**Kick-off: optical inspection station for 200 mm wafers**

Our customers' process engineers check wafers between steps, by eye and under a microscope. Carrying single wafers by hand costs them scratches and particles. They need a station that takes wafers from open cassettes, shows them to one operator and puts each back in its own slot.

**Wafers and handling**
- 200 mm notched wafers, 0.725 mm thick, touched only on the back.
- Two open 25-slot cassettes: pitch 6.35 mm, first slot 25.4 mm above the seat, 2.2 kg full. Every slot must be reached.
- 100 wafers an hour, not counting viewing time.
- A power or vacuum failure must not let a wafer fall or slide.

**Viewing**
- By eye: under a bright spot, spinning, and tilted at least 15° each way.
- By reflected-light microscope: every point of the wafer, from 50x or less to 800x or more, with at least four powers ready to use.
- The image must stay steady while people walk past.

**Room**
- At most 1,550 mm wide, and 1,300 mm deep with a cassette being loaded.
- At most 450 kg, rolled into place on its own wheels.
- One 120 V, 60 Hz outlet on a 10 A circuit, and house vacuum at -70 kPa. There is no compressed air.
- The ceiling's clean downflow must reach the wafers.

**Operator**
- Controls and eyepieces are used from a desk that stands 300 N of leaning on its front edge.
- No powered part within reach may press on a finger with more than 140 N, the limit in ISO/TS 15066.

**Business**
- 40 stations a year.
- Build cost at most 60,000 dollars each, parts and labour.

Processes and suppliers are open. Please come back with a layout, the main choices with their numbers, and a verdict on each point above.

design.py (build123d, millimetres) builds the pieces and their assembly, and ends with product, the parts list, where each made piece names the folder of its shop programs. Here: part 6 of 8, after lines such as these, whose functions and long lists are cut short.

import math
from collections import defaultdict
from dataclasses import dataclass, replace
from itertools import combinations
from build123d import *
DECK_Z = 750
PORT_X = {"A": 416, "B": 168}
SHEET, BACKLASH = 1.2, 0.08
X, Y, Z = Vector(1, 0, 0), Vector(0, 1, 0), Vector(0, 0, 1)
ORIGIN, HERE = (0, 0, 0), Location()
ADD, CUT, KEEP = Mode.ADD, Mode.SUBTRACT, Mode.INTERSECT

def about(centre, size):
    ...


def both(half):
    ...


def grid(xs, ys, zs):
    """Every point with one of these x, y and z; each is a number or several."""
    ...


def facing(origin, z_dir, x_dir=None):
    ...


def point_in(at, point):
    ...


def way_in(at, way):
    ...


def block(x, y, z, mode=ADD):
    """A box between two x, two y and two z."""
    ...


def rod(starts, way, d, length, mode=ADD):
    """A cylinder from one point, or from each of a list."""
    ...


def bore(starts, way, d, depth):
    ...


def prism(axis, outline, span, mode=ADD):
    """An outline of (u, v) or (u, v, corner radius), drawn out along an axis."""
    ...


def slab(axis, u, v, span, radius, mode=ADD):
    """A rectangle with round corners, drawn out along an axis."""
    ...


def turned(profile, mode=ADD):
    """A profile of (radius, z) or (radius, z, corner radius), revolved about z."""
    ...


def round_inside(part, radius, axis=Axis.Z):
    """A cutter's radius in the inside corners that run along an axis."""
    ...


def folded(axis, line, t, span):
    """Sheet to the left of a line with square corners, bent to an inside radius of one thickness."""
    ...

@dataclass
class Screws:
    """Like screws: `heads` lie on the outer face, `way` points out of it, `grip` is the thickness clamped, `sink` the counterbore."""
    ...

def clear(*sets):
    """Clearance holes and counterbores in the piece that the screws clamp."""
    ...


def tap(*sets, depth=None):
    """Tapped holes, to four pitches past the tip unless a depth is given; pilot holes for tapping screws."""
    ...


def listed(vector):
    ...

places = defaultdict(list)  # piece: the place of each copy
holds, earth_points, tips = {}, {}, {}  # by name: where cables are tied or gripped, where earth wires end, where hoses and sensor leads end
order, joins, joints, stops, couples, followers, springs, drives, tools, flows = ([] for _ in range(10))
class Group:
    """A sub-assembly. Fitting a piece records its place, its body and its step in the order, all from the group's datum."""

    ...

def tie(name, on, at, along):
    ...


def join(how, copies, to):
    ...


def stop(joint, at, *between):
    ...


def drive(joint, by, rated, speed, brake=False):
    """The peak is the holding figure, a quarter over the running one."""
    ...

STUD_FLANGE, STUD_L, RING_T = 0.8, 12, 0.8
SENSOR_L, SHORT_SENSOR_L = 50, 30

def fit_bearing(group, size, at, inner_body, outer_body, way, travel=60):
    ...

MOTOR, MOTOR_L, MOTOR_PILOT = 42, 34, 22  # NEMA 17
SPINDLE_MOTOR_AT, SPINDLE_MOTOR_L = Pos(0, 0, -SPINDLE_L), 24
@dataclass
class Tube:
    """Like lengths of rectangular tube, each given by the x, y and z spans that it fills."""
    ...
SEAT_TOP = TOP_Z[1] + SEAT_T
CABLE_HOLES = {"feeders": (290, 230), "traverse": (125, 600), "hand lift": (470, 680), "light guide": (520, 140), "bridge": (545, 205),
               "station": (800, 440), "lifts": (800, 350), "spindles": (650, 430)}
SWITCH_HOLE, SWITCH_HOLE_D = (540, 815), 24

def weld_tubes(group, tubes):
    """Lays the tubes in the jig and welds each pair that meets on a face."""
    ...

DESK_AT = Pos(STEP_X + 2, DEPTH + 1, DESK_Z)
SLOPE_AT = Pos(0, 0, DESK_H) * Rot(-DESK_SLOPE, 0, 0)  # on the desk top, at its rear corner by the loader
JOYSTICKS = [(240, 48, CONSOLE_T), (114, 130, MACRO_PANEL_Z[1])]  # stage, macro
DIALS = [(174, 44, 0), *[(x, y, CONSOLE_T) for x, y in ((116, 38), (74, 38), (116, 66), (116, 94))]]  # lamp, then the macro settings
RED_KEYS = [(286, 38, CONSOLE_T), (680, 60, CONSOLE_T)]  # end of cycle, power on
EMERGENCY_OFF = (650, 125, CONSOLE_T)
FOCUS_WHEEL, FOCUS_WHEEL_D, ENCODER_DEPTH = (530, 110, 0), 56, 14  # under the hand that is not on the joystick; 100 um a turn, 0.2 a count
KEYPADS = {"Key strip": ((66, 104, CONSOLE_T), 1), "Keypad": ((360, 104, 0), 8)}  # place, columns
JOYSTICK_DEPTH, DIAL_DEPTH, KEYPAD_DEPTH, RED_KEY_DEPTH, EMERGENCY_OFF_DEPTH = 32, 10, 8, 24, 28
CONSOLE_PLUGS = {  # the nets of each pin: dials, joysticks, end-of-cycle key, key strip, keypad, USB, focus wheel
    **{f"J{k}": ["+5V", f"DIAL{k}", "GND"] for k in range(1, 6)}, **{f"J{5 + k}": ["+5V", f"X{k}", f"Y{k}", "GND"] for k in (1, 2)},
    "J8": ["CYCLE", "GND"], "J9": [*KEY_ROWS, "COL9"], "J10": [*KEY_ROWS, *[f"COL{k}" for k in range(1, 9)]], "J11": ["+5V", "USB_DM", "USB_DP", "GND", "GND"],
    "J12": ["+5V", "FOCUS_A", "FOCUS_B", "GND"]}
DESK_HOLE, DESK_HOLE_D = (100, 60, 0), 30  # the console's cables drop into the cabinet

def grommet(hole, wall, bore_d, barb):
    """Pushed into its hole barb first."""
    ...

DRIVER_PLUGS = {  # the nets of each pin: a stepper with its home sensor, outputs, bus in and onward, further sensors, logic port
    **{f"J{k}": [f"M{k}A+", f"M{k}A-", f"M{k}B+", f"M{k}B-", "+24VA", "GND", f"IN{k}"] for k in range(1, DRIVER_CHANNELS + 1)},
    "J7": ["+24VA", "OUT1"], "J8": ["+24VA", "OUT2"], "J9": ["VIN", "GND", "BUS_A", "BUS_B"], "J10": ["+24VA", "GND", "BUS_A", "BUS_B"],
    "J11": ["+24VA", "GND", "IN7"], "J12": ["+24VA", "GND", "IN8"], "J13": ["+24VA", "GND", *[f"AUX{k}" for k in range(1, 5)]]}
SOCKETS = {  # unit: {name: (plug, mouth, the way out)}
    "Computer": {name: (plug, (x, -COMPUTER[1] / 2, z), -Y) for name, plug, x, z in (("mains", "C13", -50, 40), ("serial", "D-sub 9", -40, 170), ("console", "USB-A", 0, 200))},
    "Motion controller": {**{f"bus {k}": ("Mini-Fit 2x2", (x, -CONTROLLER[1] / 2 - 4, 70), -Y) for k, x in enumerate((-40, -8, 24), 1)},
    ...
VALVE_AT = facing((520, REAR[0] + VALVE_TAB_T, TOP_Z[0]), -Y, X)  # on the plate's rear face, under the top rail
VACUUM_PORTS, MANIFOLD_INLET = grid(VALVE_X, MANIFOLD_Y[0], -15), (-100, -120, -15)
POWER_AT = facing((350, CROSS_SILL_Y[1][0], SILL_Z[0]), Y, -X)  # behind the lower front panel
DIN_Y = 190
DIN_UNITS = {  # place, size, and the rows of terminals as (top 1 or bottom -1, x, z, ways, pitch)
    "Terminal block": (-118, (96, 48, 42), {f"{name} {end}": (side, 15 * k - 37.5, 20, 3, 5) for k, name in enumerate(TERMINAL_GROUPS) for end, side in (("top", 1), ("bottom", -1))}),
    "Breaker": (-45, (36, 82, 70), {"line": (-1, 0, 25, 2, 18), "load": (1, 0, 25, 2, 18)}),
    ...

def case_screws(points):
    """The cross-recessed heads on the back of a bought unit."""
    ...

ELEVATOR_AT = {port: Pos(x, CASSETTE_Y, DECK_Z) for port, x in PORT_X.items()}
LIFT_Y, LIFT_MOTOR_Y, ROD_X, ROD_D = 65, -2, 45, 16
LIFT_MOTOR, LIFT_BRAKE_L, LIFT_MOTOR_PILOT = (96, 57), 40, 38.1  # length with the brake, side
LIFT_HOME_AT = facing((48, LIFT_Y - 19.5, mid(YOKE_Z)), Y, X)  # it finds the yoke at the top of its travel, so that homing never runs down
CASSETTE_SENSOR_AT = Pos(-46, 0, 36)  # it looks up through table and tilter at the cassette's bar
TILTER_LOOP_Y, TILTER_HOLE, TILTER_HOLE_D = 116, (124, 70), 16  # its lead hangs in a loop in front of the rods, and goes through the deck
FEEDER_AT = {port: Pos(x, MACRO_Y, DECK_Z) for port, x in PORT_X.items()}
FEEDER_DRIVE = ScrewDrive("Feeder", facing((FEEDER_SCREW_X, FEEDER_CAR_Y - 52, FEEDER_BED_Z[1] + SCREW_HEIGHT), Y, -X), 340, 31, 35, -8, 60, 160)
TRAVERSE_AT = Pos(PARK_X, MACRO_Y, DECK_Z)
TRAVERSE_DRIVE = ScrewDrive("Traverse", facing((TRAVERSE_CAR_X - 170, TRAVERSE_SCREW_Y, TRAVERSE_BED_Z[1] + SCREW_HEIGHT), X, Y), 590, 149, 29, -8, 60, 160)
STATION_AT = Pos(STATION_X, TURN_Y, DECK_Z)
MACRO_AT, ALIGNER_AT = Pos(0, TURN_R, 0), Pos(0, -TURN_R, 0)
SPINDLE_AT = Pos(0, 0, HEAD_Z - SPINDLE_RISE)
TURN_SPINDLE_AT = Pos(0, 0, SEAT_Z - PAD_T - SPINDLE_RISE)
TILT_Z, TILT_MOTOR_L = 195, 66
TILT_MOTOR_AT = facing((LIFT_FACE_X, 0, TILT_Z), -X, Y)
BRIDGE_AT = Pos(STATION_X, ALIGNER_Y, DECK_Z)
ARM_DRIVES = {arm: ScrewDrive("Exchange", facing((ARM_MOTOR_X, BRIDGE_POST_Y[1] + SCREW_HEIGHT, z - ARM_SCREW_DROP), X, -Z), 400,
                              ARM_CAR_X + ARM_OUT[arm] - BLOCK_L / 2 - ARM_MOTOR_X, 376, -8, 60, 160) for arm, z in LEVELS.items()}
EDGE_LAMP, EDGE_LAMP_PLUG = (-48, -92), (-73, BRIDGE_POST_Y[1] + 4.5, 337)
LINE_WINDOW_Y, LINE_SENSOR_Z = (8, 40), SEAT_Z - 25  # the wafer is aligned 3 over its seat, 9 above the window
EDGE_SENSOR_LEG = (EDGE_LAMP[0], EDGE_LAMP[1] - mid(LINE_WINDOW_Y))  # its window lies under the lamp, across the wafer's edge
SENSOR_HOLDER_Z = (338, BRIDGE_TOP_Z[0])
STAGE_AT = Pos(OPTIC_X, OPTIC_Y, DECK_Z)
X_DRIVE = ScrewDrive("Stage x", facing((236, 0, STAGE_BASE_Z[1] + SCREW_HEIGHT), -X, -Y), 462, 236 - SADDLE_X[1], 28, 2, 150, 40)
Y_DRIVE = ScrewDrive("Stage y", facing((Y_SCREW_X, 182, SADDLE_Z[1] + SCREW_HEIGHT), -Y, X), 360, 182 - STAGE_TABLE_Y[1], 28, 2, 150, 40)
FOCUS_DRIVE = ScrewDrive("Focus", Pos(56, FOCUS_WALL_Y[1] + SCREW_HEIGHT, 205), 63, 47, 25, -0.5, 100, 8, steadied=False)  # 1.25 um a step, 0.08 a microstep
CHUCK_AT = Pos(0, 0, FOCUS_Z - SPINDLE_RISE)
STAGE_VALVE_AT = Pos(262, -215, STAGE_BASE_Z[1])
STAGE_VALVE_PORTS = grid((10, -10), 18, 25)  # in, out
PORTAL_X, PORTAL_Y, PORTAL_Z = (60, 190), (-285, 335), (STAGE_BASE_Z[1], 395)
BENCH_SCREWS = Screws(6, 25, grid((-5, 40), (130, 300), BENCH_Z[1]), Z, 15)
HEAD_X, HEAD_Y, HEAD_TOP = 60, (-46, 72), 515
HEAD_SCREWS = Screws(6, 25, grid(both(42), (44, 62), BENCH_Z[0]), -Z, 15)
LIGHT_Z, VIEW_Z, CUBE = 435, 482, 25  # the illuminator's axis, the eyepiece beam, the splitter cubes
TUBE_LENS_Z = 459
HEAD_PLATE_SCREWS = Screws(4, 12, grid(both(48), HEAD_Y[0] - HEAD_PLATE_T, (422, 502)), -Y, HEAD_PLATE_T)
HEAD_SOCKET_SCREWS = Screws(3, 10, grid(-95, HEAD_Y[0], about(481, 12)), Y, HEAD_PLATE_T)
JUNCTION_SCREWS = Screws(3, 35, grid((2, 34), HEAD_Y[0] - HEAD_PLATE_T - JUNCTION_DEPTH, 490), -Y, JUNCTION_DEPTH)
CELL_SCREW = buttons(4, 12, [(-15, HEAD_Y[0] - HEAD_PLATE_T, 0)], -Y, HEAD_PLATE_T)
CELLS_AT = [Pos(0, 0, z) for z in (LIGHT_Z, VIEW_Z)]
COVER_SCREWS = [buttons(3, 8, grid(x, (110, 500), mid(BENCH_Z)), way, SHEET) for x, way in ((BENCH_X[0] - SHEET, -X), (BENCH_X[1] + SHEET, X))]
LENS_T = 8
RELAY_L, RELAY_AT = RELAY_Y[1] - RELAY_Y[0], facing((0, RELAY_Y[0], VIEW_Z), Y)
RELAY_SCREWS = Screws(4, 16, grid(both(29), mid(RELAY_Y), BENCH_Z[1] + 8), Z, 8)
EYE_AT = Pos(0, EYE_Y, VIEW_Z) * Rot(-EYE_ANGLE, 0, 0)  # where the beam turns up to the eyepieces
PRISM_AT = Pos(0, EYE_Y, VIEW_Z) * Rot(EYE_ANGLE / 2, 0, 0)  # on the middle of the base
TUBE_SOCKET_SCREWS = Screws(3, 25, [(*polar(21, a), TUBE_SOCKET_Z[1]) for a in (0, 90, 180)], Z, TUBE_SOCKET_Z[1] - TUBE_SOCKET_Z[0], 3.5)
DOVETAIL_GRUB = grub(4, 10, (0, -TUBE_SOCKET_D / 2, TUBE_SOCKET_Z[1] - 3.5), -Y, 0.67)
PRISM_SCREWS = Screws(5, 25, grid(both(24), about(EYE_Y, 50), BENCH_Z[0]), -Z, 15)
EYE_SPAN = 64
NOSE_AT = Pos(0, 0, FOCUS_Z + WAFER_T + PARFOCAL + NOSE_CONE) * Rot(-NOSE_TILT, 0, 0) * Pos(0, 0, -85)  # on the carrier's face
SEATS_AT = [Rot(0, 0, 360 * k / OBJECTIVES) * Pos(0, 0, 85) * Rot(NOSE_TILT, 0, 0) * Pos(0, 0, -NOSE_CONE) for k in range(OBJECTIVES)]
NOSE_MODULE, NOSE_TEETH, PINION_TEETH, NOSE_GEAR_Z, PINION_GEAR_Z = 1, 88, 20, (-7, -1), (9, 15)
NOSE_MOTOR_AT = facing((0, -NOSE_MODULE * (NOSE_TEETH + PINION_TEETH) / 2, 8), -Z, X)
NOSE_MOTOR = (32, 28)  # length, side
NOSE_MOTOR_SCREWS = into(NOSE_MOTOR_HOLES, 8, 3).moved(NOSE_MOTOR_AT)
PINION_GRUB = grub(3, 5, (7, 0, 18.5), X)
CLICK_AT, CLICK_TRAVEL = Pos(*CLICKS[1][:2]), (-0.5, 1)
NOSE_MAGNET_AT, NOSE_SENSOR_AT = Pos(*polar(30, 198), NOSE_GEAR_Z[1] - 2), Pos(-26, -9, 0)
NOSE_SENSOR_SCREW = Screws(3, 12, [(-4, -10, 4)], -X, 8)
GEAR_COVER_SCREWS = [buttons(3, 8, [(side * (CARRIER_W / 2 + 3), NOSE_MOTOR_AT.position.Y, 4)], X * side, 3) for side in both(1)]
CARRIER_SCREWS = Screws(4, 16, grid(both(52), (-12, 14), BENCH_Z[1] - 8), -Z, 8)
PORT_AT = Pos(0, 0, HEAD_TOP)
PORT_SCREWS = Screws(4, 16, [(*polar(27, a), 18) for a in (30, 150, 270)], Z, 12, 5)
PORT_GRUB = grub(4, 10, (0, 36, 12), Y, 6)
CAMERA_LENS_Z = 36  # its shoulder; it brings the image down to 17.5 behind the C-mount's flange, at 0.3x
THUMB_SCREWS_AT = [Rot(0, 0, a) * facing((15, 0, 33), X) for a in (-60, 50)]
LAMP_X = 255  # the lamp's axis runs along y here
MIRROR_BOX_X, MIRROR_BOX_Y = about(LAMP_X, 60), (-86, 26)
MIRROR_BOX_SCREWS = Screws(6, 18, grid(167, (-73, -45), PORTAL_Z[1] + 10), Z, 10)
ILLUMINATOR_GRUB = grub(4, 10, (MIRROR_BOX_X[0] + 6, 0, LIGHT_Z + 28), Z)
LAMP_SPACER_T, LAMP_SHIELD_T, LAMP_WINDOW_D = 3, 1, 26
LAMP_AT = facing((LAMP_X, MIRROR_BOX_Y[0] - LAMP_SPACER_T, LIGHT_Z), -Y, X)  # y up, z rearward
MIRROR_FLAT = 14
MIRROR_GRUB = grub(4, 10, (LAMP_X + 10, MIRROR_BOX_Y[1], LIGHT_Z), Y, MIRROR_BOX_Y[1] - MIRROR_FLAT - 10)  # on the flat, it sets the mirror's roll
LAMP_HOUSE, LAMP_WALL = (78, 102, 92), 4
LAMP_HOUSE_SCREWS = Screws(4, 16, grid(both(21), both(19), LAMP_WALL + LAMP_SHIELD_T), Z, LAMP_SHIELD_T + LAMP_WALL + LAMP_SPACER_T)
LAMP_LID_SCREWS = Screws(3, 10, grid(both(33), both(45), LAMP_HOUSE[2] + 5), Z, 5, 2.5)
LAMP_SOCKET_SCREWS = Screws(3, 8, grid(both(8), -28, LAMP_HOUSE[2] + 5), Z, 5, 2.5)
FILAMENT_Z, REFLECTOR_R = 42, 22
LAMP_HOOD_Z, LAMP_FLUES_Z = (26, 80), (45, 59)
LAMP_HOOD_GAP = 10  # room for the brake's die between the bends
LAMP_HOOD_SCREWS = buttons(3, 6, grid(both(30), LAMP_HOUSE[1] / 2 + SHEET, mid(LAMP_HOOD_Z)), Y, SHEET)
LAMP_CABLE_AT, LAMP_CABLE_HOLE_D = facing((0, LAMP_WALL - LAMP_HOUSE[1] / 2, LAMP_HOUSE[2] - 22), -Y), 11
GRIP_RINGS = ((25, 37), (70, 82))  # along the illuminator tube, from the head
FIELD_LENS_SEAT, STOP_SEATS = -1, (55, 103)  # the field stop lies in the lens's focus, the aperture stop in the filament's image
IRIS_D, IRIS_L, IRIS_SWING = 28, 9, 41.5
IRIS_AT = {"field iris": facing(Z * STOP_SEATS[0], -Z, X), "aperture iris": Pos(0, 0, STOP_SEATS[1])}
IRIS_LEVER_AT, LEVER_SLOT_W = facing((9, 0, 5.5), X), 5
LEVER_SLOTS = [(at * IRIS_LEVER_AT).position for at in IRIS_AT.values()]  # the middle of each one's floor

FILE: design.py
def make_illuminator_tube():
    """From the head to the mirror box. The levers of its two irises come out through slots toward the operator."""
    length = MIRROR_BOX_X[0] - HEAD_X
    with BuildPart() as part:
        turned([(15, -9), (17.98, -9), (17.98, 0), (19.5, 0), (19.5, length), (17.98, length), (17.98, length + 11), (14, length + 11),
                (14, STOP_SEATS[1]), (13, STOP_SEATS[1]), (13, STOP_SEATS[0]), (14, STOP_SEATS[0]), (14, FIELD_LENS_SEAT), (15, FIELD_LENS_SEAT)])
        for low, high in GRIP_RINGS:
            turned([(19, low), (22, low), (22, high), (19, high)])
        for slot in LEVER_SLOTS:
            block((slot.X, 22), both(22), about(slot.Z, LEVER_SLOT_W), CUT)
    return part.part


def make_iris():
    with BuildPart() as part:
        turned([(6, 0), (IRIS_D / 2 - 0.03, 0), (IRIS_D / 2 - 0.03, 2), (8, 2), (8, IRIS_L), (6, IRIS_L)])
    return part.part


def make_iris_ring():
    with BuildPart() as part:
        turned([(8.05, 2.05), (IRIS_D / 2 - 0.2, 2.05), (IRIS_D / 2 - 0.2, IRIS_L), (8.05, IRIS_L)])
        bore(IRIS_LEVER_AT.position, X, 4, IRIS_D)  # M4
    return part.part


def make_lamp_grommet():
    return grommet(LAMP_CABLE_HOLE_D, LAMP_WALL, 7, 0.3)


def make_mirror_box():
    """Turns the lamp's beam into the tube; its foot stands on the portal."""
    with BuildPart() as part:
        prism("x", [(MIRROR_BOX_Y[0], PORTAL_Z[1]), (MIRROR_BOX_Y[1], PORTAL_Z[1], 14), (MIRROR_BOX_Y[1], LIGHT_Z + 28, 14), (MIRROR_BOX_Y[0], LIGHT_Z + 28)], MIRROR_BOX_X)
        block((158, MIRROR_BOX_X[0]), (MIRROR_BOX_Y[0], -32), (PORTAL_Z[1], PORTAL_Z[1] + 10))
        round_inside(part, 11)
        bore((MIRROR_BOX_X[0], 0, LIGHT_Z), X, 36, 12)
        bore((MIRROR_BOX_X[0], 0, LIGHT_Z), X, 30, 52)
        bore(LAMP_AT.position, Y, LAMP_WINDOW_D, -LAMP_AT.position.Y)
        bore(LAMP_AT.position, Y, 30, LAMP_SPACER_T + 10)
        clear(MIRROR_BOX_SCREWS)
        tap(ILLUMINATOR_GRUB, MIRROR_GRUB, LAMP_HOUSE_SCREWS.moved(LAMP_AT))
    return part.part


def make_rod_mirror():
    with BuildPart() as part:
        rod((-15, 0, 0), X, 29.94, 37)
        split(bisect_by=Plane(ORIGIN, z_dir=(1, 1, 0)))
        block((0, 22), (MIRROR_FLAT, 15), both(15), CUT)
    return part.part


def make_lamp_house():
    w, h, d = LAMP_HOUSE[0] / 2, LAMP_HOUSE[1] / 2, LAMP_HOUSE[2]
    with BuildPart() as part:
        slab("z", both(w), both(h), (0, d), 6)
        slab("z", both(w - LAMP_WALL), both(h - LAMP_WALL), (LAMP_WALL, d), 16, CUT)
        bore(ORIGIN, Z, 30, LAMP_WALL)
        for z in (26, 52):
            slab("x", (-26, 24), about(z, 10), both(w), 4, CUT)  # vents in both sides
        for z in LAMP_FLUES_Z:
            slab("y", both(16), about(z, 9), (h - LAMP_WALL, h), 4, CUT)
        bore(LAMP_CABLE_AT.position, -Y, LAMP_CABLE_HOLE_D, LAMP_WALL)
        clear(LAMP_HOUSE_SCREWS)
        tap(LAMP_LID_SCREWS)
        tap(LAMP_HOOD_SCREWS, depth=12)
    return part.part


def make_lamp_spacer():
    """Keeps the lamp house's heat out of the microscope"""
    with BuildPart() as part:
        slab("z", both(28), both(26), (-LAMP_SPACER_T, 0), 4)
        bore(ORIGIN, -Z, LAMP_WINDOW_D, LAMP_SPACER_T)
        clear(LAMP_HOUSE_SCREWS)
    return part.part


def make_lamp_shield():
    """One of two bright inner walls: it hides the bulb from the side vents, leaves a flue behind it and keeps the heat filter in"""
    with BuildPart() as part:
        folded("y", [(4, LAMP_WALL), (29, LAMP_WALL), (29, LAMP_HOUSE[2] - 4)], LAMP_SHIELD_T, both(38))
        bore(Z * LAMP_WALL, Z, LAMP_WINDOW_D, LAMP_SHIELD_T)
        clear(LAMP_HOUSE_SCREWS)
    return part.part


def make_heat_filter():
    with BuildPart() as part:
        rod(ORIGIN, Z, 29.9, LAMP_WALL - 0.1)
    return part.part


def make_lamp_hood():
    """Lets the bulb's hot air out of the flues and keeps its light in."""
    foot, roof = LAMP_HOUSE[1] / 2, LAMP_HOUSE[1] / 2 + LAMP_HOOD_GAP
    with BuildPart() as part:
        folded("z", [(-35, foot), (-22, foot), (-22, roof), (22, roof), (22, foot), (35, foot)], SHEET, LAMP_HOOD_Z)
        clear(LAMP_HOOD_SCREWS)
    return part.part


def make_lamp_lid():
    with BuildPart() as part:
        slab("z", both(LAMP_HOUSE[0] / 2), both(LAMP_HOUSE[1] / 2), (LAMP_HOUSE[2], LAMP_HOUSE[2] + 5), 6)
        chamfer(part.edges().group_by(Axis.Z)[-1], 1.5)
        clear(LAMP_LID_SCREWS, LAMP_SOCKET_SCREWS)
    return part.part


def make_lamp_socket():
    with BuildPart() as part:
        block(both(13), (-34, -22), (FILAMENT_Z - 10, LAMP_HOUSE[2]))
        bore(grid(both(3.175), -22, FILAMENT_Z), -Y, 1.25, 9)  # GY6.35
        tap(LAMP_SOCKET_SCREWS, depth=7)
    return part.part


def make_lamp_reflector():
    """A spherical mirror on the holder's bracket; it throws the filament's image back onto the filament"""
    back = FILAMENT_Z + REFLECTOR_R + 2
    with BuildPart() as part:
        rod(Z * back, -Z, 30, 8)
        block(both(5), (-22, 0), (back - 2, back))
        with Locations(Z * FILAMENT_Z):
            Sphere(REFLECTOR_R, rotation=(90, 0, 0), mode=CUT)
    return part.part


def make_halogen_bulb():
    with BuildPart() as part:
        turned([(0, -22), (5.5, -22), (5.5, 10, 4), (0, 12)])
        rod(grid(both(3.175), 0, -22), -Z, 1.25, 8)
    return part.part


def fit_nosepiece(m):
    n = Group("nosepiece", m.datum * NOSE_AT)
    n.put("Nosepiece carrier", NOSE_AT.inverse())
    pinion_at = NOSE_MOTOR_AT * Rot(0, 0, 180 / PINION_TEETH)
    motor = n.unit([("Nosepiece motor", NOSE_MOTOR_AT), ("Nosepiece motor shaft", pinion_at, "nosepiece motor")])
    n.fasten(NOSE_MOTOR_SCREWS)
    pinion = n.put("Nosepiece pinion", pinion_at, -Z, body="nosepiece motor")
    n.fasten(PINION_GRUB.moved(pinion_at), body="nosepiece motor")
    n.put("Nosepiece sensor", NOSE_SENSOR_AT, -X)
    n.fasten(NOSE_SENSOR_SCREW.moved(NOSE_SENSOR_AT))
    click = n.unit([("Click stop body", CLICK_AT), ("Click stop pin", CLICK_AT, "click stop")], -Z)
    t = Group("turret", n.datum, "nosepiece")
    turret = t.put("Nosepiece")
    join("glue", t.put("Index magnet", NOSE_MAGNET_AT), turret)
    join("press", [fit_bearing(t, 626, Pos(0, 0, z), "frame", "nosepiece", -Z)[1] for z in (-9, -15)], turret)
    n.mount(t, -Z)
    n.put("Nosepiece axle", HERE, -Z)
    n.put("Gear cover", HERE, -Z)
    n.fasten(*GEAR_COVER_SCREWS)
    for seat in SEATS_AT:
        n.put("Objective", seat, way_in(seat, -Z), 20, "nosepiece")
    m.mount(n, -Z)
    m.fasten(CARRIER_SCREWS)
    n.joint("nosepiece", "hinge", "frame", ORIGIN, Z)
    n.joint("nosepiece motor", "hinge", "frame", NOSE_MOTOR_AT.position, Z)
    couples.append({"follows": "nosepiece motor", "drive": "nosepiece", "ratio": -NOSE_TEETH / PINION_TEETH, "between": [pinion, turret]})
    drive("nosepiece", motor, 0.25, 150)
    n.joint("click stop", "slide", "frame", CLICK_AT.position, Z, CLICK_TRAVEL)
    followers.append({"joint": "click stop", "between": [click[1], turret], "toward": -1})
    for limit in CLICK_TRAVEL:
        stop("click stop", limit, *click[::-1])


def fit_microscope(g):
    m = Group("microscope", STAGE_AT)
    head = m.put("Microscope head")
    join("glue", m.put("Tube lens", Pos(0, 0, TUBE_LENS_Z)), head)
    for name, at in zip(("light cube", "viewing cube"), CELLS_AT):
        cell = Group(name, STAGE_AT * at)
        holder = cell.put("Cube cell")
        join("glue", cell.put("Splitter cube", HERE, Y), holder)
        m.mount(cell, -Y, 70)
    m.put("Head plate", HERE, -Y)
    m.fasten(HEAD_PLATE_SCREWS, *[CELL_SCREW.moved(at) for at in CELLS_AT])
    m.put("Head socket", HERE, -Y)
    m.put("Junction box", HERE, -Y)
    m.fasten(HEAD_SOCKET_SCREWS, JUNCTION_SCREWS)
    fit_nosepiece(m)
    m.put("Optics bench", HERE, Y)
    m.fasten(HEAD_SCREWS)
    housing = m.put("Prism housing")
    m.fasten(PRISM_SCREWS)
    join("glue", m.put("Eyepiece prism", PRISM_AT, way_in(PRISM_AT, Y), 70), housing)
    relay = Group("relay", STAGE_AT * RELAY_AT)
    tube = relay.put("Relay tube")
    join("glue", [relay.put("Image field lens", facing(Z * LENS_T, -Z), -Z), relay.put("Relay lens", Pos(0, 0, RELAY_L - LENS_T)),
                  relay.put("Relay holder", RELAY_AT.inverse(), Z, RELAY_L)], tube)
    m.mount(relay)
    m.fasten(RELAY_SCREWS)
    m.put("Port base", PORT_AT)
    m.fasten(PORT_SCREWS.moved(PORT_AT))
    m.put("Port collar", PORT_AT)
    m.fasten(PORT_GRUB.moved(PORT_AT))
    camera = Group("camera mount", STAGE_AT * PORT_AT)
    adapter = camera.put("Camera mount")
    join("glue", camera.put("Camera lens", facing(Z * CAMERA_LENS_Z, -Z), -Z), adapter)
    m.mount(camera)
    for at in THUMB_SCREWS_AT:
        m.put("Thumb screw", PORT_AT * at, way_in(at, Z), 25)
    g.mount(m, Z, 150)
    g.fasten(BENCH_SCREWS.moved(STAGE_AT))
    g.put("Microscope cover", STAGE_AT, Z, 130)
    g.fasten(*[s.moved(STAGE_AT) for s in COVER_SCREWS])
    eye = STAGE_AT * EYE_AT
    g.put("Tube socket", eye, way_in(eye, Z))
    g.fasten(TUBE_SOCKET_SCREWS.moved(eye))
    neck, _ = g.unit([("Binocular neck", eye), ("Binocular prism cases", eye)], way_in(eye, Z))
    g.fasten(DOVETAIL_GRUB.moved(eye))
    join("rests", g.put("Eyepiece", [eye * Pos(x, 0, 0) for x in both(EYE_SPAN / 2)], way_in(eye, Z)), neck)


def fit_illuminator(g):
    i = Group("illuminator", STAGE_AT)
    box = i.put("Mirror box")
    i.put("Rod mirror", Pos(LAMP_X, 0, LIGHT_Z), -X)
    i.fasten(MIRROR_GRUB)
    join("glue", i.put("Collector lens", LAMP_AT * Pos(0, 0, -LAMP_SPACER_T - 10), -Y), box)
    t = Group("illuminator tube", STAGE_AT * facing((HEAD_X, 0, LIGHT_Z), X, Y))
    tube = t.put("Illuminator tube")
    for name, at in IRIS_AT.items():
        iris = t.unit([("Iris", at), ("Iris ring", at, name)], way_in(at, Z), 90)
        join("glue", iris[0], tube)
        lever = t.put("Thumb screw", at * IRIS_LEVER_AT, X, 25, name)
        t.joint(name, "hinge", "frame", at.position, Z, both(IRIS_SWING), holds_by=iris)
        for limit in both(IRIS_SWING):
            stop(name, limit, lever, tube)
    join("glue", t.put("Field lens", facing(Z * FIELD_LENS_SEAT, -Z), -Z), tube)
    i.mount(t, -X)
    i.fasten(ILLUMINATOR_GRUB)
    i.put("Lamp spacer", LAMP_AT, -Y)
    house = i.put("Lamp house", LAMP_AT, -Y)
    i.put("Heat filter", LAMP_AT, -Y, 100)
    i.put("Lamp shield", [LAMP_AT * Rot(0, 0, turn) for turn in (0, 180)], -Y, 100)
    i.fasten(LAMP_HOUSE_SCREWS.moved(LAMP_AT))
    join("snap", i.put("Lamp grommet", LAMP_AT * LAMP_CABLE_AT, -Z, 12), house)
    i.put("Lamp hood", LAMP_AT, Z, 20)
    i.fasten(LAMP_HOOD_SCREWS.moved(LAMP_AT))
    lid = Group("lamp lid", STAGE_AT * LAMP_AT)
    lid.put("Lamp lid")
    socket, _ = lid.unit([("Lamp socket", HERE), ("Lamp reflector", HERE)], -Z)
    lid.fasten(LAMP_SOCKET_SCREWS)
    join("press", lid.put("Halogen bulb", facing((0, 0, FILAMENT_Z), Y, X), Y), socket)  # spring contacts grip its pins
    i.mount(lid, -Y, 70)
    i.fasten(LAMP_LID_SCREWS.moved(LAMP_AT))
    g.mount(i, X, 20)
    g.fasten(MIRROR_BOX_SCREWS.moved(STAGE_AT))


# ---------------------------------------------------------------- Monitor and its stand

STAND_X, STAND_Y, STAND_TOP, STAND_REACH = 1336, (472, 623), 1325, 1135
STAND_AT = Pos(STAND_X, STAND_Y[0], SEAT_TOP)
STAND_FOOT_Y, STAND_FOOT_T = (-50, 176), 8
STAND_BOLTS = Screws(6, 14, grid(both(11), (-36, 115), STAND_FOOT_T), Z, STAND_FOOT_T)
STAND = {
    "Stand post": Tube("z", 2, [(about(STAND_X, 40), about(y, 40), (SEAT_TOP + STAND_FOOT_T, STAND_TOP)) for y in STAND_Y], vented=True),
    "Stand arm": Tube("x", 2, [((STAND_REACH, STAND_X - 20), about(y, 40), (STAND_TOP - 30, STAND_TOP)) for y in STAND_Y]),
}
SHELF_AT = Pos(STAND_REACH, STAND_Y[0] - 20, STAND_TOP)
SHELF, SHELF_T = (221, 245), 8
MONITOR = (220, 245, 222)
MONITOR_AT = SHELF_AT * Pos(97, -2, SHELF_T)  # under the middle of its back
MONITOR_FOOT = 8
MONITOR_SCREWS = Screws(4, 16, grid(both(80), (60, 220), -SHELF_T), -Z, SHELF_T)
MONITOR_PANEL_X, MONITOR_PANEL_Z = both(90), (30, 70)
SCREEN, SCREEN_Z, MONITOR_BEZEL = (184, 150), 137, 8  # the window, and the height of its middle
VIDEO_IN, MONITOR_CORD, TERMINATION = (44, 0, 56), (-76, 0, 41), (13, 0, 37)
MONITOR_CASE_SCREWS = grid(both(97), 0, 41) + grid(both(103), 0, 134)
CLIPS = [(1173, 1310, 0), (1285, 1308, 90), (1303, 1310, 0), (STAND_X, 1262, 90), (STAND_X, 1105, 90)]  # x, z and turn, on the stand's rear face
POST_CLIP_AT = facing((STAND_X - 20, STAND_Y[0] - 10, 1260), -X, Z)


def make_stand_post():
    return STAND["Stand post"].make()


def make_stand_arm():
    return STAND["Stand arm"].make()


def make_stand_foot():
    with BuildPart() as part:
        slab("z", both(21), STAND_FOOT_Y, (0, STAND_FOOT_T), 3)
        clear(STAND_BOLTS)
    return part.part


def make_monitor_shelf():
    with BuildPart() as part:
        slab("z", (0, SHELF[0]), (0, SHELF[1]), (0, SHELF_T), 3)
        slab("z", (40, SHELF[0] - 60), (60, 135), (0, SHELF_T), 10, CUT)  # air for the monitor
        clear(MONITOR_SCREWS.moved(MONITOR_AT).seen_from(SHELF_AT))
    return part.part


def make_monitor():
    w, d, top = MONITOR[0] / 2, MONITOR[1], MONITOR_FOOT + MONITOR[2]
    with BuildPart() as part:
        slab("y", both(w), (MONITOR_FOOT, top), (0, d), 5)
        rod(MONITOR_SCREWS.at_depth(SHELF_T), Z, 18, MONITOR_FOOT)
        block(MONITOR_PANEL_X, (0, 2), MONITOR_PANEL_Z, CUT)
        with Locations(*grid([6 * k for k in range(-14, 15)], 3, 192)):
            Box(3, 8, 40, mode=CUT)  # vents
        case_screws(MONITOR_CASE_SCREWS)
        slab("y", both(w - 1), (MONITOR_FOOT + 4, top - 1), (3, d - MONITOR_BEZEL), 4, CUT)
        slab("y", about(0, SCREEN[0]), about(SCREEN_Z, SCREEN[1]), (d - MONITOR_BEZEL, d), 14, CUT)
        rod(grid((30, 55, 80), d, 32), Y, 12, 10)
        tap(MONITOR_SCREWS, depth=10)
    return part.part


def make_picture_tube():
    """Its face lies against the back of the monitor's bezel"""
    face = MONITOR[1] - MONITOR_BEZEL
    with BuildPart() as part:
        with Locations(facing((0, face, SCREEN_Z), -Y)):
            Cone(170, 10, 130, align=(Align.CENTER, Align.CENTER, Align.MIN))
        slab("y", about(0, SCREEN[0] + 12), about(SCREEN_Z, SCREEN[1] + 12), (0, face), 20, Mode.INTERSECT)
        rod((0, face, SCREEN_Z), -Y, 20, 210)
        rod((0, face - 105, SCREEN_Z), -Y, 60, 45)  # deflection yoke
    return part.part


def make_monitor_socket_panel():
    with BuildPart() as part:
        block(MONITOR_PANEL_X, (1, 2), MONITOR_PANEL_Z)
        for x in (VIDEO_IN[0], VIDEO_IN[0] + 30):  # BNC in and out
            rod((x, 1, VIDEO_IN[2]), -Y, 14, 3)
            rod((x, 1, VIDEO_IN[2]), -Y, 9.6, 14)
            bore((x, -13, VIDEO_IN[2]), Y, 7, 8)
        rod(grid(about(TERMINATION[0], 20), 1, TERMINATION[2]), -Y, 4, 1.5)
        bore(grid((48, 67), 1, 38), Y, 7, 1)  # trimmers
        x, _, z = TERMINATION  # the slider of the video input's 75 ohms
        block(about(x, 10), (0, 1), about(z, 6))
        block((x, x + 5), (-5, 0), about(z, 6))
        rod(Vector(*MONITOR_CORD) + Y, -Y, 14, 7)
        fillet(part.edges(Select.LAST).sort_by(Axis.Y)[0], 2.5)
    return part.part


def make_cable_clip():
    with BuildPart() as part:
        block(both(9), both(6), (0, 1))
        prism("x", [(-5, 1), (-5, 6, 2), (5, 6, 2), (5, 2.5), (1.5, 2.5), (1.5, 3.9, 1), (-1.5, 3.9, 1), (-1.5, 1)], both(4))
    return part.part


def fit_monitor(g):
    s = Group("monitor stand")
    foot = s.put("Stand foot", STAND_AT)
    weld_tubes(s, STAND)
    join("weld", ["Stand post-1", "Stand post-2"], foot)
    join("weld", ["Stand arm-1", "Stand arm-2"], s.put("Monitor shelf", SHELF_AT))
    for x, z, turn in CLIPS:
        clip = s.put("Cable clip", facing((x, STAND_Y[0] - 20, z), -Y, X) * Rot(0, 0, turn), -Y)
        join("glue", clip, "Stand post-1" if x == STAND_X else "Stand arm-1")
    join("glue", s.put("Cable clip", POST_CLIP_AT, -X), "Stand post-1")
    g.mount(s, [Z * 20, X * -4, Z * 500])
    g.fasten(STAND_BOLTS.moved(STAND_AT))
    tie("bus stand", "Stand post-2", (STAND_X + 12, STAND_Y[1] - 24, 800), Z)
    g.unit([(piece, MONITOR_AT) for piece in ("Monitor", "Picture tube", "Monitor socket panel")])
    g.fasten(MONITOR_SCREWS.moved(MONITOR_AT))


# ---------------------------------------------------------------- Cables and hoses

PLUG_AT = facing((1374, 722, 14), (0.6, 0.8, 0), Z)  # it lies on the floor
PLUG_L = 46


def make_mains_plug():
    """NEMA 5-15P, moulded on."""
    with BuildPart() as part:
        slab("z", both(14), both(15), (0, 28), 8)
        turned([(0, 28), (11, 28), (6, PLUG_L), (0, PLUG_L)])
        for y in both(6.35):
            block(about(-3, 6.35), about(y, 1.5), (-16, 0))
        rod((8.9, 0, 0), -Z, 4.8, 19)
    return part.part


def end(on, by, at, out, datum=HERE, row=None, **more):
    across_pins = {"row": listed(way_in(datum, row))} if row is not None else {}
    return {"on": on, "by": by, "at": listed(point_in(datum, at)), "out": listed(way_in(datum, out)), **across_pins, **more}


def harness(name, after, ends, runs, cover=None, wrapped=(), **conductors):
    """A run lists, in turn, ends and holds by name, free lengths, and the points that it is led through; `wrapped` runs are in spiral wrap."""
    covered = [(run, cover) for run in runs] + [(run, "spiral") for run in wrapped]
    return {"name": name, "after": after, "ends": ends, **conductors,
            "holds": {item: holds[item] for run, _ in covered for item in run if isinstance(item, str) and item not in ends},
            "runs": [{"via": run, **({"cover": kind} if kind else {})} for run, kind in covered]}


def lead(name, after, start, finish, way, cable, cover=None):
    return harness(name, after, {"start": start, "finish": finish}, [["start", *way, "finish"]], cover, cables=[{**cable, "from": "start", "to": "finish"}])


def mains(kind, d, amps):
    return {"kind": kind, "d": d, "cores": [["L", "1", "1", "black", amps], ["N", "2", "2", "white", amps], ["PE", "3", "3", "green-yellow", 0]]}


def plug(board, reference):
    return {"board": board, "ref": reference, "keyed": "labelled"}


def socket(unit, name):
    kind, mouth, out = SOCKETS[unit][name]
    return end(f"{unit}-1", kind, mouth, out, places[unit][0], Z.cross(out), keyed="labelled")


def terminal(unit, name, *ways):
    """Ferrules in a row of terminals on the DIN rail, or in some of its ways."""
    place, (_, h, _), rows = DIN_UNITS[unit]
    side, x, z, count, pitch = rows[name]
    ways = ways or range(1, count + 1)
    x += pitch * (sum(ways) / len(ways) - (count + 1) / 2)
    return end(f"{unit}-1", "ferrule", (place + x, DIN_Y + side * h / 2, z), Y * side, POWER_AT, X, pitch=pitch)


def earth_ring(name):
    stud, at = earth_points[name]
    return end(stud, "ring M5", (0, 0, STUD_FLANGE), X, at, Z)


def tip(name, by="fitting", **more):
    return end(tips[name][0], by, ORIGIN, Z, tips[name][1], **more)


def vacuum_port(number):
    return end("Valve manifold-1", "fitting", VACUUM_PORTS[number - 1], -Y, VALVE_AT)


def strands(size, amps, *colours, first_pin=1):
    return {pin: (f"{size} {colour}", amps) for pin, colour in enumerate(colours, first_pin)}


COLOUR_CODE = ("brown", "red", "orange", "yellow", "green", "blue", "violet", "grey", "white", "black", "pink", "turquoise")
WINDINGS, LIFT_WINDINGS = (strands(size, amps, "black", "green", "red", "blue") for size, amps in (("AWG24 flex", 1.5), ("AWG22 flex", 2)))
SENSOR, HOME = (strands("AWG26 flex", 0.02, "brown", "blue", "black", first_pin=pin) for pin in (1, 5))
COIL = strands("AWG26 flex", 0.2, "red", "white")
LOGIC = strands("AWG26", 0.05, *COLOUR_CODE[:6])
VACUUM_HOSE, SUPPLY_HOSE = {"kind": "orange PU hose 4x2.5", "d": 4}, {"kind": "orange PU hose 6x4", "d": 6}
SENSOR_CABLE = {"kind": "3x0.14 cable", "d": 3, "amps": 0.02}


def loom(name, after, board, plugs, fan, loads, runs, hose=None, cables=(), links=(), wrapped=()):
    """Wires from a board. `loads` has each one's (plug, strands, end); `fan` the length from each plug to the first run's start; `hose` the two ends of one that goes with them."""
    wires = [[plugs[reference][pin - 1], f"{reference}.{pin}", f"{load}.{k}", *wire]
             for load, (reference, kind, _) in loads.items() for k, (pin, wire) in enumerate(kind.items(), 1)]
    ends = {**{reference: plug(board, reference) for reference, *_ in loads.values()}, **{load: far for load, (*_, far) in loads.items()}}
    cables = [*cables, *([VACUUM_HOSE | dict(zip(("from", "to"), hose))] if hose else [])]
    return harness(name, after, ends | (hose or {}), [*[[reference, length, runs[0][0]] for reference, length in fan.items()], *runs], "ties",
                   wrapped=wrapped, wires=[*wires, *links], **({"cables": cables} if cables else {}))


def motor_socket(motor, at, side, length=MOTOR_L, size=MOTOR, pins=4):
    """In the side of the rear end bell."""
    return end(motor, f"JST {'XH' if size > MOTOR else 'PH'} {pins}", side * size / 2 + Z * (5 - length), side, at, Z.cross(side), keyed="labelled")


def tilter_run(port):
    def via(*points):
        return [listed(point_in(ELEVATOR_AT[port], point)) for point in points]

    return [f"tilter {port}", 60, f"table {port}", 124, *via((82, 62, 304), (94, 98, 304)), f"table loop {port}",
            385, *via((0, TILTER_LOOP_Y, 260), (-12, TILTER_LOOP_Y, 160), (20, TILTER_LOOP_Y, 50)), f"deck loop {port}",
            384, *via((122, 100, 18), (*TILTER_HOLE, 0), (120, 30, -32), (85, -75, -30)), f"port {port}"]

def loader_loom():
    loads = {}
    for k, (port, at) in enumerate(ELEVATOR_AT.items(), 1):
        motor, motor_at = f"Elevator motor-{k}", at * Pos(0, LIFT_MOTOR_Y, 0)
        loads |= {
            f"feeder {port}": (f"J{k}", WINDINGS, motor_socket(f"Feeder motor-{k}", FEEDER_AT[port] * FEEDER_DRIVE.at, X if port == "A" else -X)),
            f"feeder {port} home": (f"J{k}", HOME, tip(f"feeder {port} home", "lead")),
            f"elevator {port}": (f"J{3 + k}", LIFT_WINDINGS, motor_socket(motor, motor_at, -Y, LIFT_MOTOR[0] - LIFT_BRAKE_L, LIFT_MOTOR[1])),
            f"elevator {port} home": (f"J{3 + k}", HOME, end(f"Elevator home sensor-{k}", "lead", (0, 0, -SENSOR_L), -Z, at * LIFT_HOME_AT)),
            f"brake {port}": (f"J{6 + k}", COIL, end(motor, "lead", (0, -LIFT_MOTOR[1] / 2, 12 - LIFT_MOTOR[0]), -Y, motor_at)),
            f"tilter {port}": ("J6", {}, tip(f"tilter {port}", "lead")),
            f"cassette {port}": (f"J{10 + k}", SENSOR, end(f"Cassette sensor-{k}", "lead", (0, 0, -SENSOR_L), -Z, at * CASSETTE_SENSOR_AT))}
    loads |= {"traverse": ("J3", WINDINGS, motor_socket("Traverse motor-1", TRAVERSE_AT * TRAVERSE_DRIVE.at, -Y)),
              "traverse home": ("J3", HOME, tip("traverse home", "lead")),
              "switches": ("J13", LOGIC, plug("Switch board-1", "J1"))}
    plus, minus, signal = SENSOR.values()
    in_series = [["+24VA", "J6.5", "tilter A.1", *plus], ["SHUT", "tilter A.3", "tilter B.1", *signal], ["IN6", "J6.7", "tilter B.3", *signal],
                 *[["GND", "J6.6", f"tilter {port}.2", *minus] for port in PORT_X]]
    return loom("Loader loom", "@elevator B", "Driver board-1", DRIVER_PLUGS,
                {"J1": 280, "J2": 245, "J3": 215, "J4": 180, "J5": 150, "J6": 115, "J7": 75, "J8": 85, "J11": 270, "J12": 285, "J13": 210}, loads, [
        ["loader low", 149, "loader high", 144, "loader board"],
        ["loader board", 515, (135, 350, 690), (230, 250, 690), (*CABLE_HOLES["feeders"], DECK_Z), "loader beam"],
        ["loader beam", 185, (340, 155, 985), "feeder A"],
        ["loader beam", 105, "feeder B"],
        ["loader beam", 205, (310, 188, 952), (430, 205, 915), "feeder A home"],
        ["loader beam", 135, (276, 188, 952), (228, 205, 915), "feeder B home"],
        ["loader board", 245, (128, 395, 685), (110, 470, 660), "left rail"],
        ["left rail", 185, (118, 600, DECK_Z), "traverse motor", 115, "traverse"],
        ["left rail", 225, (128, 592, DECK_Z), "traverse home"],
        ["left rail", 395, (250, 600, 680), (380, 630, 722), "port A"],
        ["left rail", 205, "port B"],
        *[[f"port {port}", length, load.format(port)] for port in PORT_X
          for load, length in (("elevator {}", 110), ("brake {}", 135), ("elevator {} home", 175), ("cassette {}", 155))],
        ["switches", 140, (590, 735, 1070), (570, 745, 1030), "switch high", 150, "switch low", 360, (*SWITCH_HOLE, DECK_Z), (520, 780, 700), (440, 720, 715), "port A"]],
        links=in_series, wrapped=[tilter_run(port) for port in PORT_X])


def handler_loom():
    station = {name: STATION_AT * at * SPINDLE_MOTOR_AT for name, at in (("aligner", ALIGNER_AT * SPINDLE_AT), ("macro", MACRO_AT * SPINDLE_AT), ("turn", TURN_SPINDLE_AT))}
    return loom("Handler loom", "@exchange bridge", "Driver board-2", DRIVER_PLUGS, {"J1": 270, "J2": 240, "J3": 215, "J4": 190, "J5": 165, "J6": 150, "J7": 100, "J13": 180}, {
        "outer arm": ("J1", WINDINGS, motor_socket("Exchange motor-1", BRIDGE_AT * ARM_DRIVES["outer arm"].at, Y)),
        "outer arm home": ("J1", HOME, tip("outer arm home", "lead")),
        "inner arm": ("J2", WINDINGS, motor_socket("Exchange motor-2", BRIDGE_AT * ARM_DRIVES["inner arm"].at, Y)),
        "inner arm home": ("J2", HOME, tip("inner arm home", "lead")),
        "aligner spin": ("J3", WINDINGS | HOME, motor_socket("Spindle motor-1", station["aligner"], Y, SPINDLE_MOTOR_L, pins=7)),
        "macro spin": ("J4", WINDINGS | HOME, motor_socket("Spindle motor-2", station["macro"], -Y, SPINDLE_MOTOR_L, pins=7)),
        "turn arm": ("J5", WINDINGS | HOME, motor_socket("Geared motor-1", station["turn"], -Y, SPINDLE_MOTOR_L, pins=7)),
        "macro tilt": ("J6", WINDINGS | HOME, motor_socket("Tilt motor-1", STATION_AT * MACRO_AT * TILT_MOTOR_AT, -X, TILT_MOTOR_L, pins=7)),
        "edge lamp": ("J7", COIL, end("Bridge motor post-1", "JST SM 2", EDGE_LAMP_PLUG, -Z, BRIDGE_AT, X, mates="Edge lamp lead.plug")),
        "line sensor": ("J13", {}, end("Line sensor-1", "lead", (-15, 0, LINE_SENSOR_Z + 10), -X, BRIDGE_AT * Pos(*EDGE_SENSOR_LEG)))}, [
        ["handler loom", 95, "handler board"],
        ["handler board", 630, (200, 300, 680), (500, 240, 680), (*CABLE_HOLES["bridge"], DECK_Z), "bridge"],
        ["bridge", 220, (600, 140, 930), "outer arm"],
        ["bridge", 105, (595, 145, 845), "inner arm"],
        ["bridge", 150, (592, 95, 815), "motor post low", 135, "motor post high", 45, "edge lamp"],
        ["bridge", 280, (585, 110, 830), (570, 172, 960), "line sensor"],
        ["bridge", 355, (625, 85, 803), (720, 73, 800), "bridge base", 110, (930, 62, 803), (945, 38, 815), "end post"],
        ["end post", 70, (1012, 25, 832), "inner arm home"],
        ["end post", 190, (1003, 36, 880), (1016, 25, 960), "outer arm home"],
        ["handler board", 630, (200, 320, 670), (560, 330, 590), "handler rail", 405, (770, 390, 620), (*CABLE_HOLES["station"], DECK_Z), "station"],
        ["station", 245, (718, 400, 790), (675, 365, 840), "aligner spin"],
        ["station", 245, (718, 460, 790), (675, 490, 840), "macro spin"],
        ["station", 200, (718, 400, 830), (680, 385, 895), "turn arm"],
        ["station", 275, (725, 440, 830), (775, 480, 920), "macro tilt"]],
        cables=[{"kind": "6x0.08 screened cable", "d": 3.5, "from": "J13", "to": "line sensor",
                 "cores": [[net, str(pin), str(pin), colour, 0.05] for pin, (net, colour) in enumerate(zip(DRIVER_PLUGS["J13"], COLOUR_CODE), 1)]}])


def edge_lamp_lead():
    """Its plug is crimped on once the wires are through the holder."""
    return harness("Edge lamp lead", "@bridge top", {
        "lamp": end("Edge lamp-1", "lead", (*EDGE_LAMP, SENSOR_HOLDER_Z[0] + 12), Z, BRIDGE_AT),
        "plug": end("Bridge motor post-1", "JST SM 2", EDGE_LAMP_PLUG, Z, BRIDGE_AT, X, mates="Handler loom.edge lamp", fitted_in_place=True)},
        [["lamp", 175, (624, 197, 1118), (624, 150, 1118), (605, 85, 1120), "plug"]],
        wires=[[net, f"plug.{pin}", f"lamp.{pin}", *COIL[pin]] for pin, net in enumerate(DRIVER_PLUGS["J7"], 1)])


def stage_loom():
    holds["under saddle"]["after"] = "@saddle"
    return loom("Stage loom", "@stage", "Driver board-3", DRIVER_PLUGS, {"J1": 115, "J2": 125, "J3": 145, "J4": 165, "J5": 195, "J7": 240}, {
        "stage x": ("J1", WINDINGS, motor_socket("Stage x motor-1", STAGE_AT * X_DRIVE.at, -X)),
        "stage y": ("J2", WINDINGS, motor_socket("Stage y motor-1", STAGE_AT * Y_DRIVE.at, X)),
        "focus": ("J3", WINDINGS, motor_socket("Focus motor-1", STAGE_AT * FOCUS_DRIVE.at, X)),
        **{f"{axis} home": (f"J{k}", HOME, tip(f"{axis} home", "lead")) for k, axis in enumerate(("stage x", "stage y", "focus"), 1)},
        "chuck turn": ("J4", WINDINGS | HOME, motor_socket("Geared motor-2", STAGE_AT * CHUCK_AT * SPINDLE_MOTOR_AT, -X, SPINDLE_MOTOR_L, pins=7)),
        "nosepiece": ("J5", WINDINGS | HOME, end("Portal socket-1", "solder", (PORTAL_X[1] + 9, -100, 343), Y, STAGE_AT, Z, pitch=2.5)),
        "valve coil": ("J7", COIL, end("Stage valve coil-1", "lead", (17, 0, 60), X, STAGE_AT * STAGE_VALVE_AT))}, [
        ["stage board", 140, (1306, 570, 856), "stage flank", 160, "stage x"],
        ["stage flank", 98, "stage side", 350, (1345, 215, 830), (1352, 140, 890), "valve coil"],
        ["stage side", 165, (1308, 370, 795), (1275, 343, 778), (1258, 340, 800), "stage x home"],
        ["valve outlet", 110, "valve hose", 235, (1298, 340, 900), (1290, 410, 868), "chuck hose", 335, (1260, 535, 855), (1130, 545, 856), "stage base"],
        ["stage board", 190, (1272, 575, 900), "portal leg", 225, "portal beam", 220, "nosepiece"],
        ["stage board", 280, (1240, 572, 857), (1130, 555, 857), "stage base"],
        ["stage base", 345, (985, 540, 857), (935, 492, 862), (985, 442, 870), "under saddle"],
        ["under saddle", 150, (1150, 440, 871), "saddle edge", 200, (1178, 340, 905), (1182, 265, 903), (1160, 246, 901), "on saddle"],
        ["under saddle", 235, (1150, 450, 870), (1178, 500, 895), "stage y"],
        ["under saddle", 95, (1095, 455, 867), (1122, 485, 859), "stage y home"],
        ["on saddle", 265, (1152, 345, 901), (1152, 390, 940), (1150, 345, 979), "focus wall"],
        ["focus wall", 125, (1149, 262, 950), (1140, 275, 926), "focus"],
        ["focus wall", 280, (1130, 258, 958), (1020, 265, 950), (988, 318, 945), "chuck turn"],
        ["focus wall", 85, (1132, 250, 970), "focus home"],
        ["focus wall", 285, (1125, 248, 964), (1020, 258, 978), (988, 310, 998), "chuck"]],
        {"valve outlet": end("Stage valve-1", "fitting", STAGE_VALVE_PORTS[1], Y, STAGE_AT * STAGE_VALVE_AT), "chuck": tip("chuck turn")})


def nosepiece_leads():
    motor_pins, sensor_pins = (end("Head socket-1", "solder", (x, -92, 471), -Z, STAGE_AT, X, pitch=2.5) for x in (-50, -68))
    box_in, box_out = (end("Junction box-1", "ferrule", (-8, HEAD_Y[0] - dy, 482), -X, STAGE_AT, Z, pitch=3.5) for dy in (11, 25))
    return [lead("Nosepiece motor lead", "@microscope", motor_pins, motor_socket("Nosepiece motor-1", STAGE_AT * NOSE_AT * NOSE_MOTOR_AT, X, *NOSE_MOTOR),
                 [210, (1020, 225, 1180), (1090, 235, 1170), (1095, 265, 1185)], {"kind": "4x0.25 cable", "d": 4, "amps": 0.7}),
            lead("Nosepiece sensor lead", "@microscope", end("Nosepiece sensor-1", "lead", (0, -19, 4), -Y, STAGE_AT * NOSE_AT * NOSE_SENSOR_AT), box_in,
                 [130, (1018, 268, 1170), (1004, 275, 1210)], SENSOR_CABLE),
            lead("Junction box lead", "@microscope", box_out, sensor_pins, [115, (1008, 265, 1200), (992, 255, 1186)], SENSOR_CABLE)]


def console_leads():
    """Each control is soldered to a lead that plugs into the console board."""
    controls = [*[(f"Potentiometer-{k}", at, DIAL_DEPTH) for k, at in enumerate(DIALS, 1)], *[(f"Joystick-{k}", at, JOYSTICK_DEPTH) for k, at in enumerate(JOYSTICKS, 1)],
                ("Red key-1", RED_KEYS[0], RED_KEY_DEPTH), *[(f"{piece}-1", at, KEYPAD_DEPTH) for piece, (at, _) in KEYPADS.items()],
                ("Focus encoder-1", FOCUS_WHEEL, ENCODER_DEPTH)]
    plugs = {reference: nets for reference, nets in CONSOLE_PLUGS.items() if "USB_DP" not in nets}
    ways = [[length] for length in (90, 140, 175, 100, 80, 60, 105, 90, 150, 170)] + [[165, "focus lead", 165]]
    return [loom(f"{copy} lead", "Switch nut-3", "Console board-1", CONSOLE_PLUGS, {},
                 {"control": (reference, strands("AWG28", 0.01, *COLOUR_CODE[:len(nets)]), end(copy, "solder", Vector(*at) - Z * depth, -Z, DESK_AT * SLOPE_AT, Y, pitch=2.54))},
                 [[reference, *way, "control"]]) for (reference, nets), (copy, at, depth), way in zip(plugs.items(), controls, ways)]


def power_wiring():
    """Live and neutral pass the breaker to the control supply and, through the contactor, to all else.

    The coil's 24 V passes the emergency off button, then the power-on key or the contactor's own holding contact."""
    def pair(nets, start, finish, amps):
        return [[net, f"{start}.{pin}", f"{finish}.{pin}", f"1.5 mm2 600 V {colour}", amps] for pin, (net, colour) in enumerate(zip(nets, ("black", "white")), 1)]

    def control(net, start, finish):
        return [net, start, finish, "0.5 mm2 blue", 0.2]

    def earth(start, finish):
        return ["PE", start, finish, "1.5 mm2 green-yellow"]

    def button(copy, at, depth):
        return end(copy, "solder", Vector(*at) - Z * depth, -Z, DESK_AT * SLOPE_AT, Y, pitch=7)

    return [
        harness("Lower power wiring", "@power plate", {
            **{name: terminal("Terminal block", f"{name} bottom", 1, 2) for name in ("inlet", "feed")},
            **{name: terminal("Terminal block", f"{name} bottom") for name in ("supply", "stop")},
            "breaker": terminal("Breaker", "line"), "control": terminal("Control supply", "out"), "contactor": terminal("Contactor", "load"),
            "coil": terminal("Contactor", "coil"), "converter": terminal("Power supply", "mains")}, [
            ["inlet", 130, "terminal loom"], ["feed", 115, "terminal loom"], ["supply", 100, "terminal loom"], ["stop", 70, "terminal loom"],
            ["terminal loom", 53, "breaker"], ["terminal loom", 100, "control"], ["terminal loom", 75, "contactor loom"],
            ["contactor loom", 80, "contactor"], ["contactor loom", 60, "coil"], ["contactor loom", 135, "converter"]],
            wires=[*pair(("L", "N"), "inlet", "breaker", 7), *pair(("L2", "N2"), "contactor", "feed", 7), *pair(("L2", "N2"), "supply", "converter", 2.3),
                   earth("supply.3", "converter.3"), control("+24VC", "control.1", "stop.1"), control("READY", "stop.2", "coil.1"),
                   control("ON", "stop.3", "coil.2"), control("ON", "stop.3", "coil.3"), control("0VC", "coil.4", "control.2")]),
        harness("Upper power wiring", "@power plate", {
            "breaker": terminal("Breaker", "load"), "control": terminal("Control supply", "mains"), "contactor": terminal("Contactor", "line")},
            [["breaker", 54, "upper loom"], ["upper loom", 75, "control"], ["upper loom", 100, "contactor"]],
            wires=[*pair(("L1", "N1"), "breaker", "contactor", 7), *pair(("L1", "N1"), "breaker", "control", 0.2)]),
        harness("Frame earth", "@power plate", {"terminal": terminal("Terminal block", "inlet bottom", 3), "stud": earth_ring("frame")},
                [["terminal", 150, "stud"]], wires=[earth("terminal.1", "stud.1")]),
        harness("Stop loop and earths", "@desk", {
            "stop": terminal("Terminal block", "stop top"), "earth 1": terminal("Terminal block", "computer top", 3), "earth 2": terminal("Terminal block", "lamp top", 3),
            "deck": earth_ring("deck"), "desk": earth_ring("desk"),
            "off": button("Emergency off button-1", EMERGENCY_OFF, EMERGENCY_OFF_DEPTH), "on": button("Red key-2", RED_KEYS[1], RED_KEY_DEPTH)}, [
            ["stop", 75, "stop tie"], ["earth 1", 75, "stop tie"], ["earth 2", 75, "stop tie"], ["stop tie", 390, "deck"],
            ["stop tie", 455, (560, 710, 620), "stop rail", 285, (740, 750, 680), listed(point_in(DESK_AT, DESK_HOLE)), "tray left", 340, "tray right"],
            ["tray left", 130, "desk"], ["tray right", 155, "off"], ["tray right", 185, "on"]], "ties",
            wires=[control("+24VC", "stop.1", "off.1"), control("READY", "off.2", "on.1"), control("READY", "on.1", "stop.2"), control("ON", "on.2", "stop.3"),
                   earth("earth 1.1", "deck.1"), earth("earth 2.1", "desk.1")]),
        harness("Supply cables", "Lamp supply-1", {
            "24 V": terminal("Power supply", "out"), "controller": socket("Motion controller", "supply") | {"amps": 16},
            "computer feed": terminal("Terminal block", "computer bottom"), "computer": socket("Computer", "mains"),
            "lamp feed": terminal("Terminal block", "lamp bottom"), "lamp": socket("Lamp supply", "mains")}, [
            ["24 V", 160, "24 V tie", 200, "supply tie"], ["computer feed", 120, "supply tie"], ["lamp feed", 130, "supply tie"],
            ["supply tie", 390, (575, 750, 150), (575, 580, 150), (610, 535, 155), "computer"],
            ["supply tie", 370, (575, 750, 135), (585, 620, 125), (670, 575, 122), "supply front"],
            ["supply front", 285, (700, 470, 190), (745, 475, 285), "controller"],
            ["supply front", 310, "supply rear", 325, (760, 125, 125), "supply sill", 340, (1060, 150, 200), "lamp"]],
            cables=[{"kind": "2x2.5 cable", "d": 7.5, "from": "24 V", "to": "controller", "cores": [["+24V", "1", "1", "brown", 14.3], ["GND", "2", "2", "blue", 14.3]]},
                    {**mains("3x1 mains cable", 6.5, 1.3), "from": "computer feed", "to": "computer"}, {**mains("3x1 mains cable", 6.5, 1), "from": "lamp feed", "to": "lamp"}]),
        lead("Light source cord", "Lamp supply-1", terminal("Terminal block", "supply top"), socket("Fibre light source", "mains"),
             [72, "source tie", 330, (520, 700, 430), (620, 660, 430)], mains("3x1 mains cable", 6.5, 1.3)),
    ]
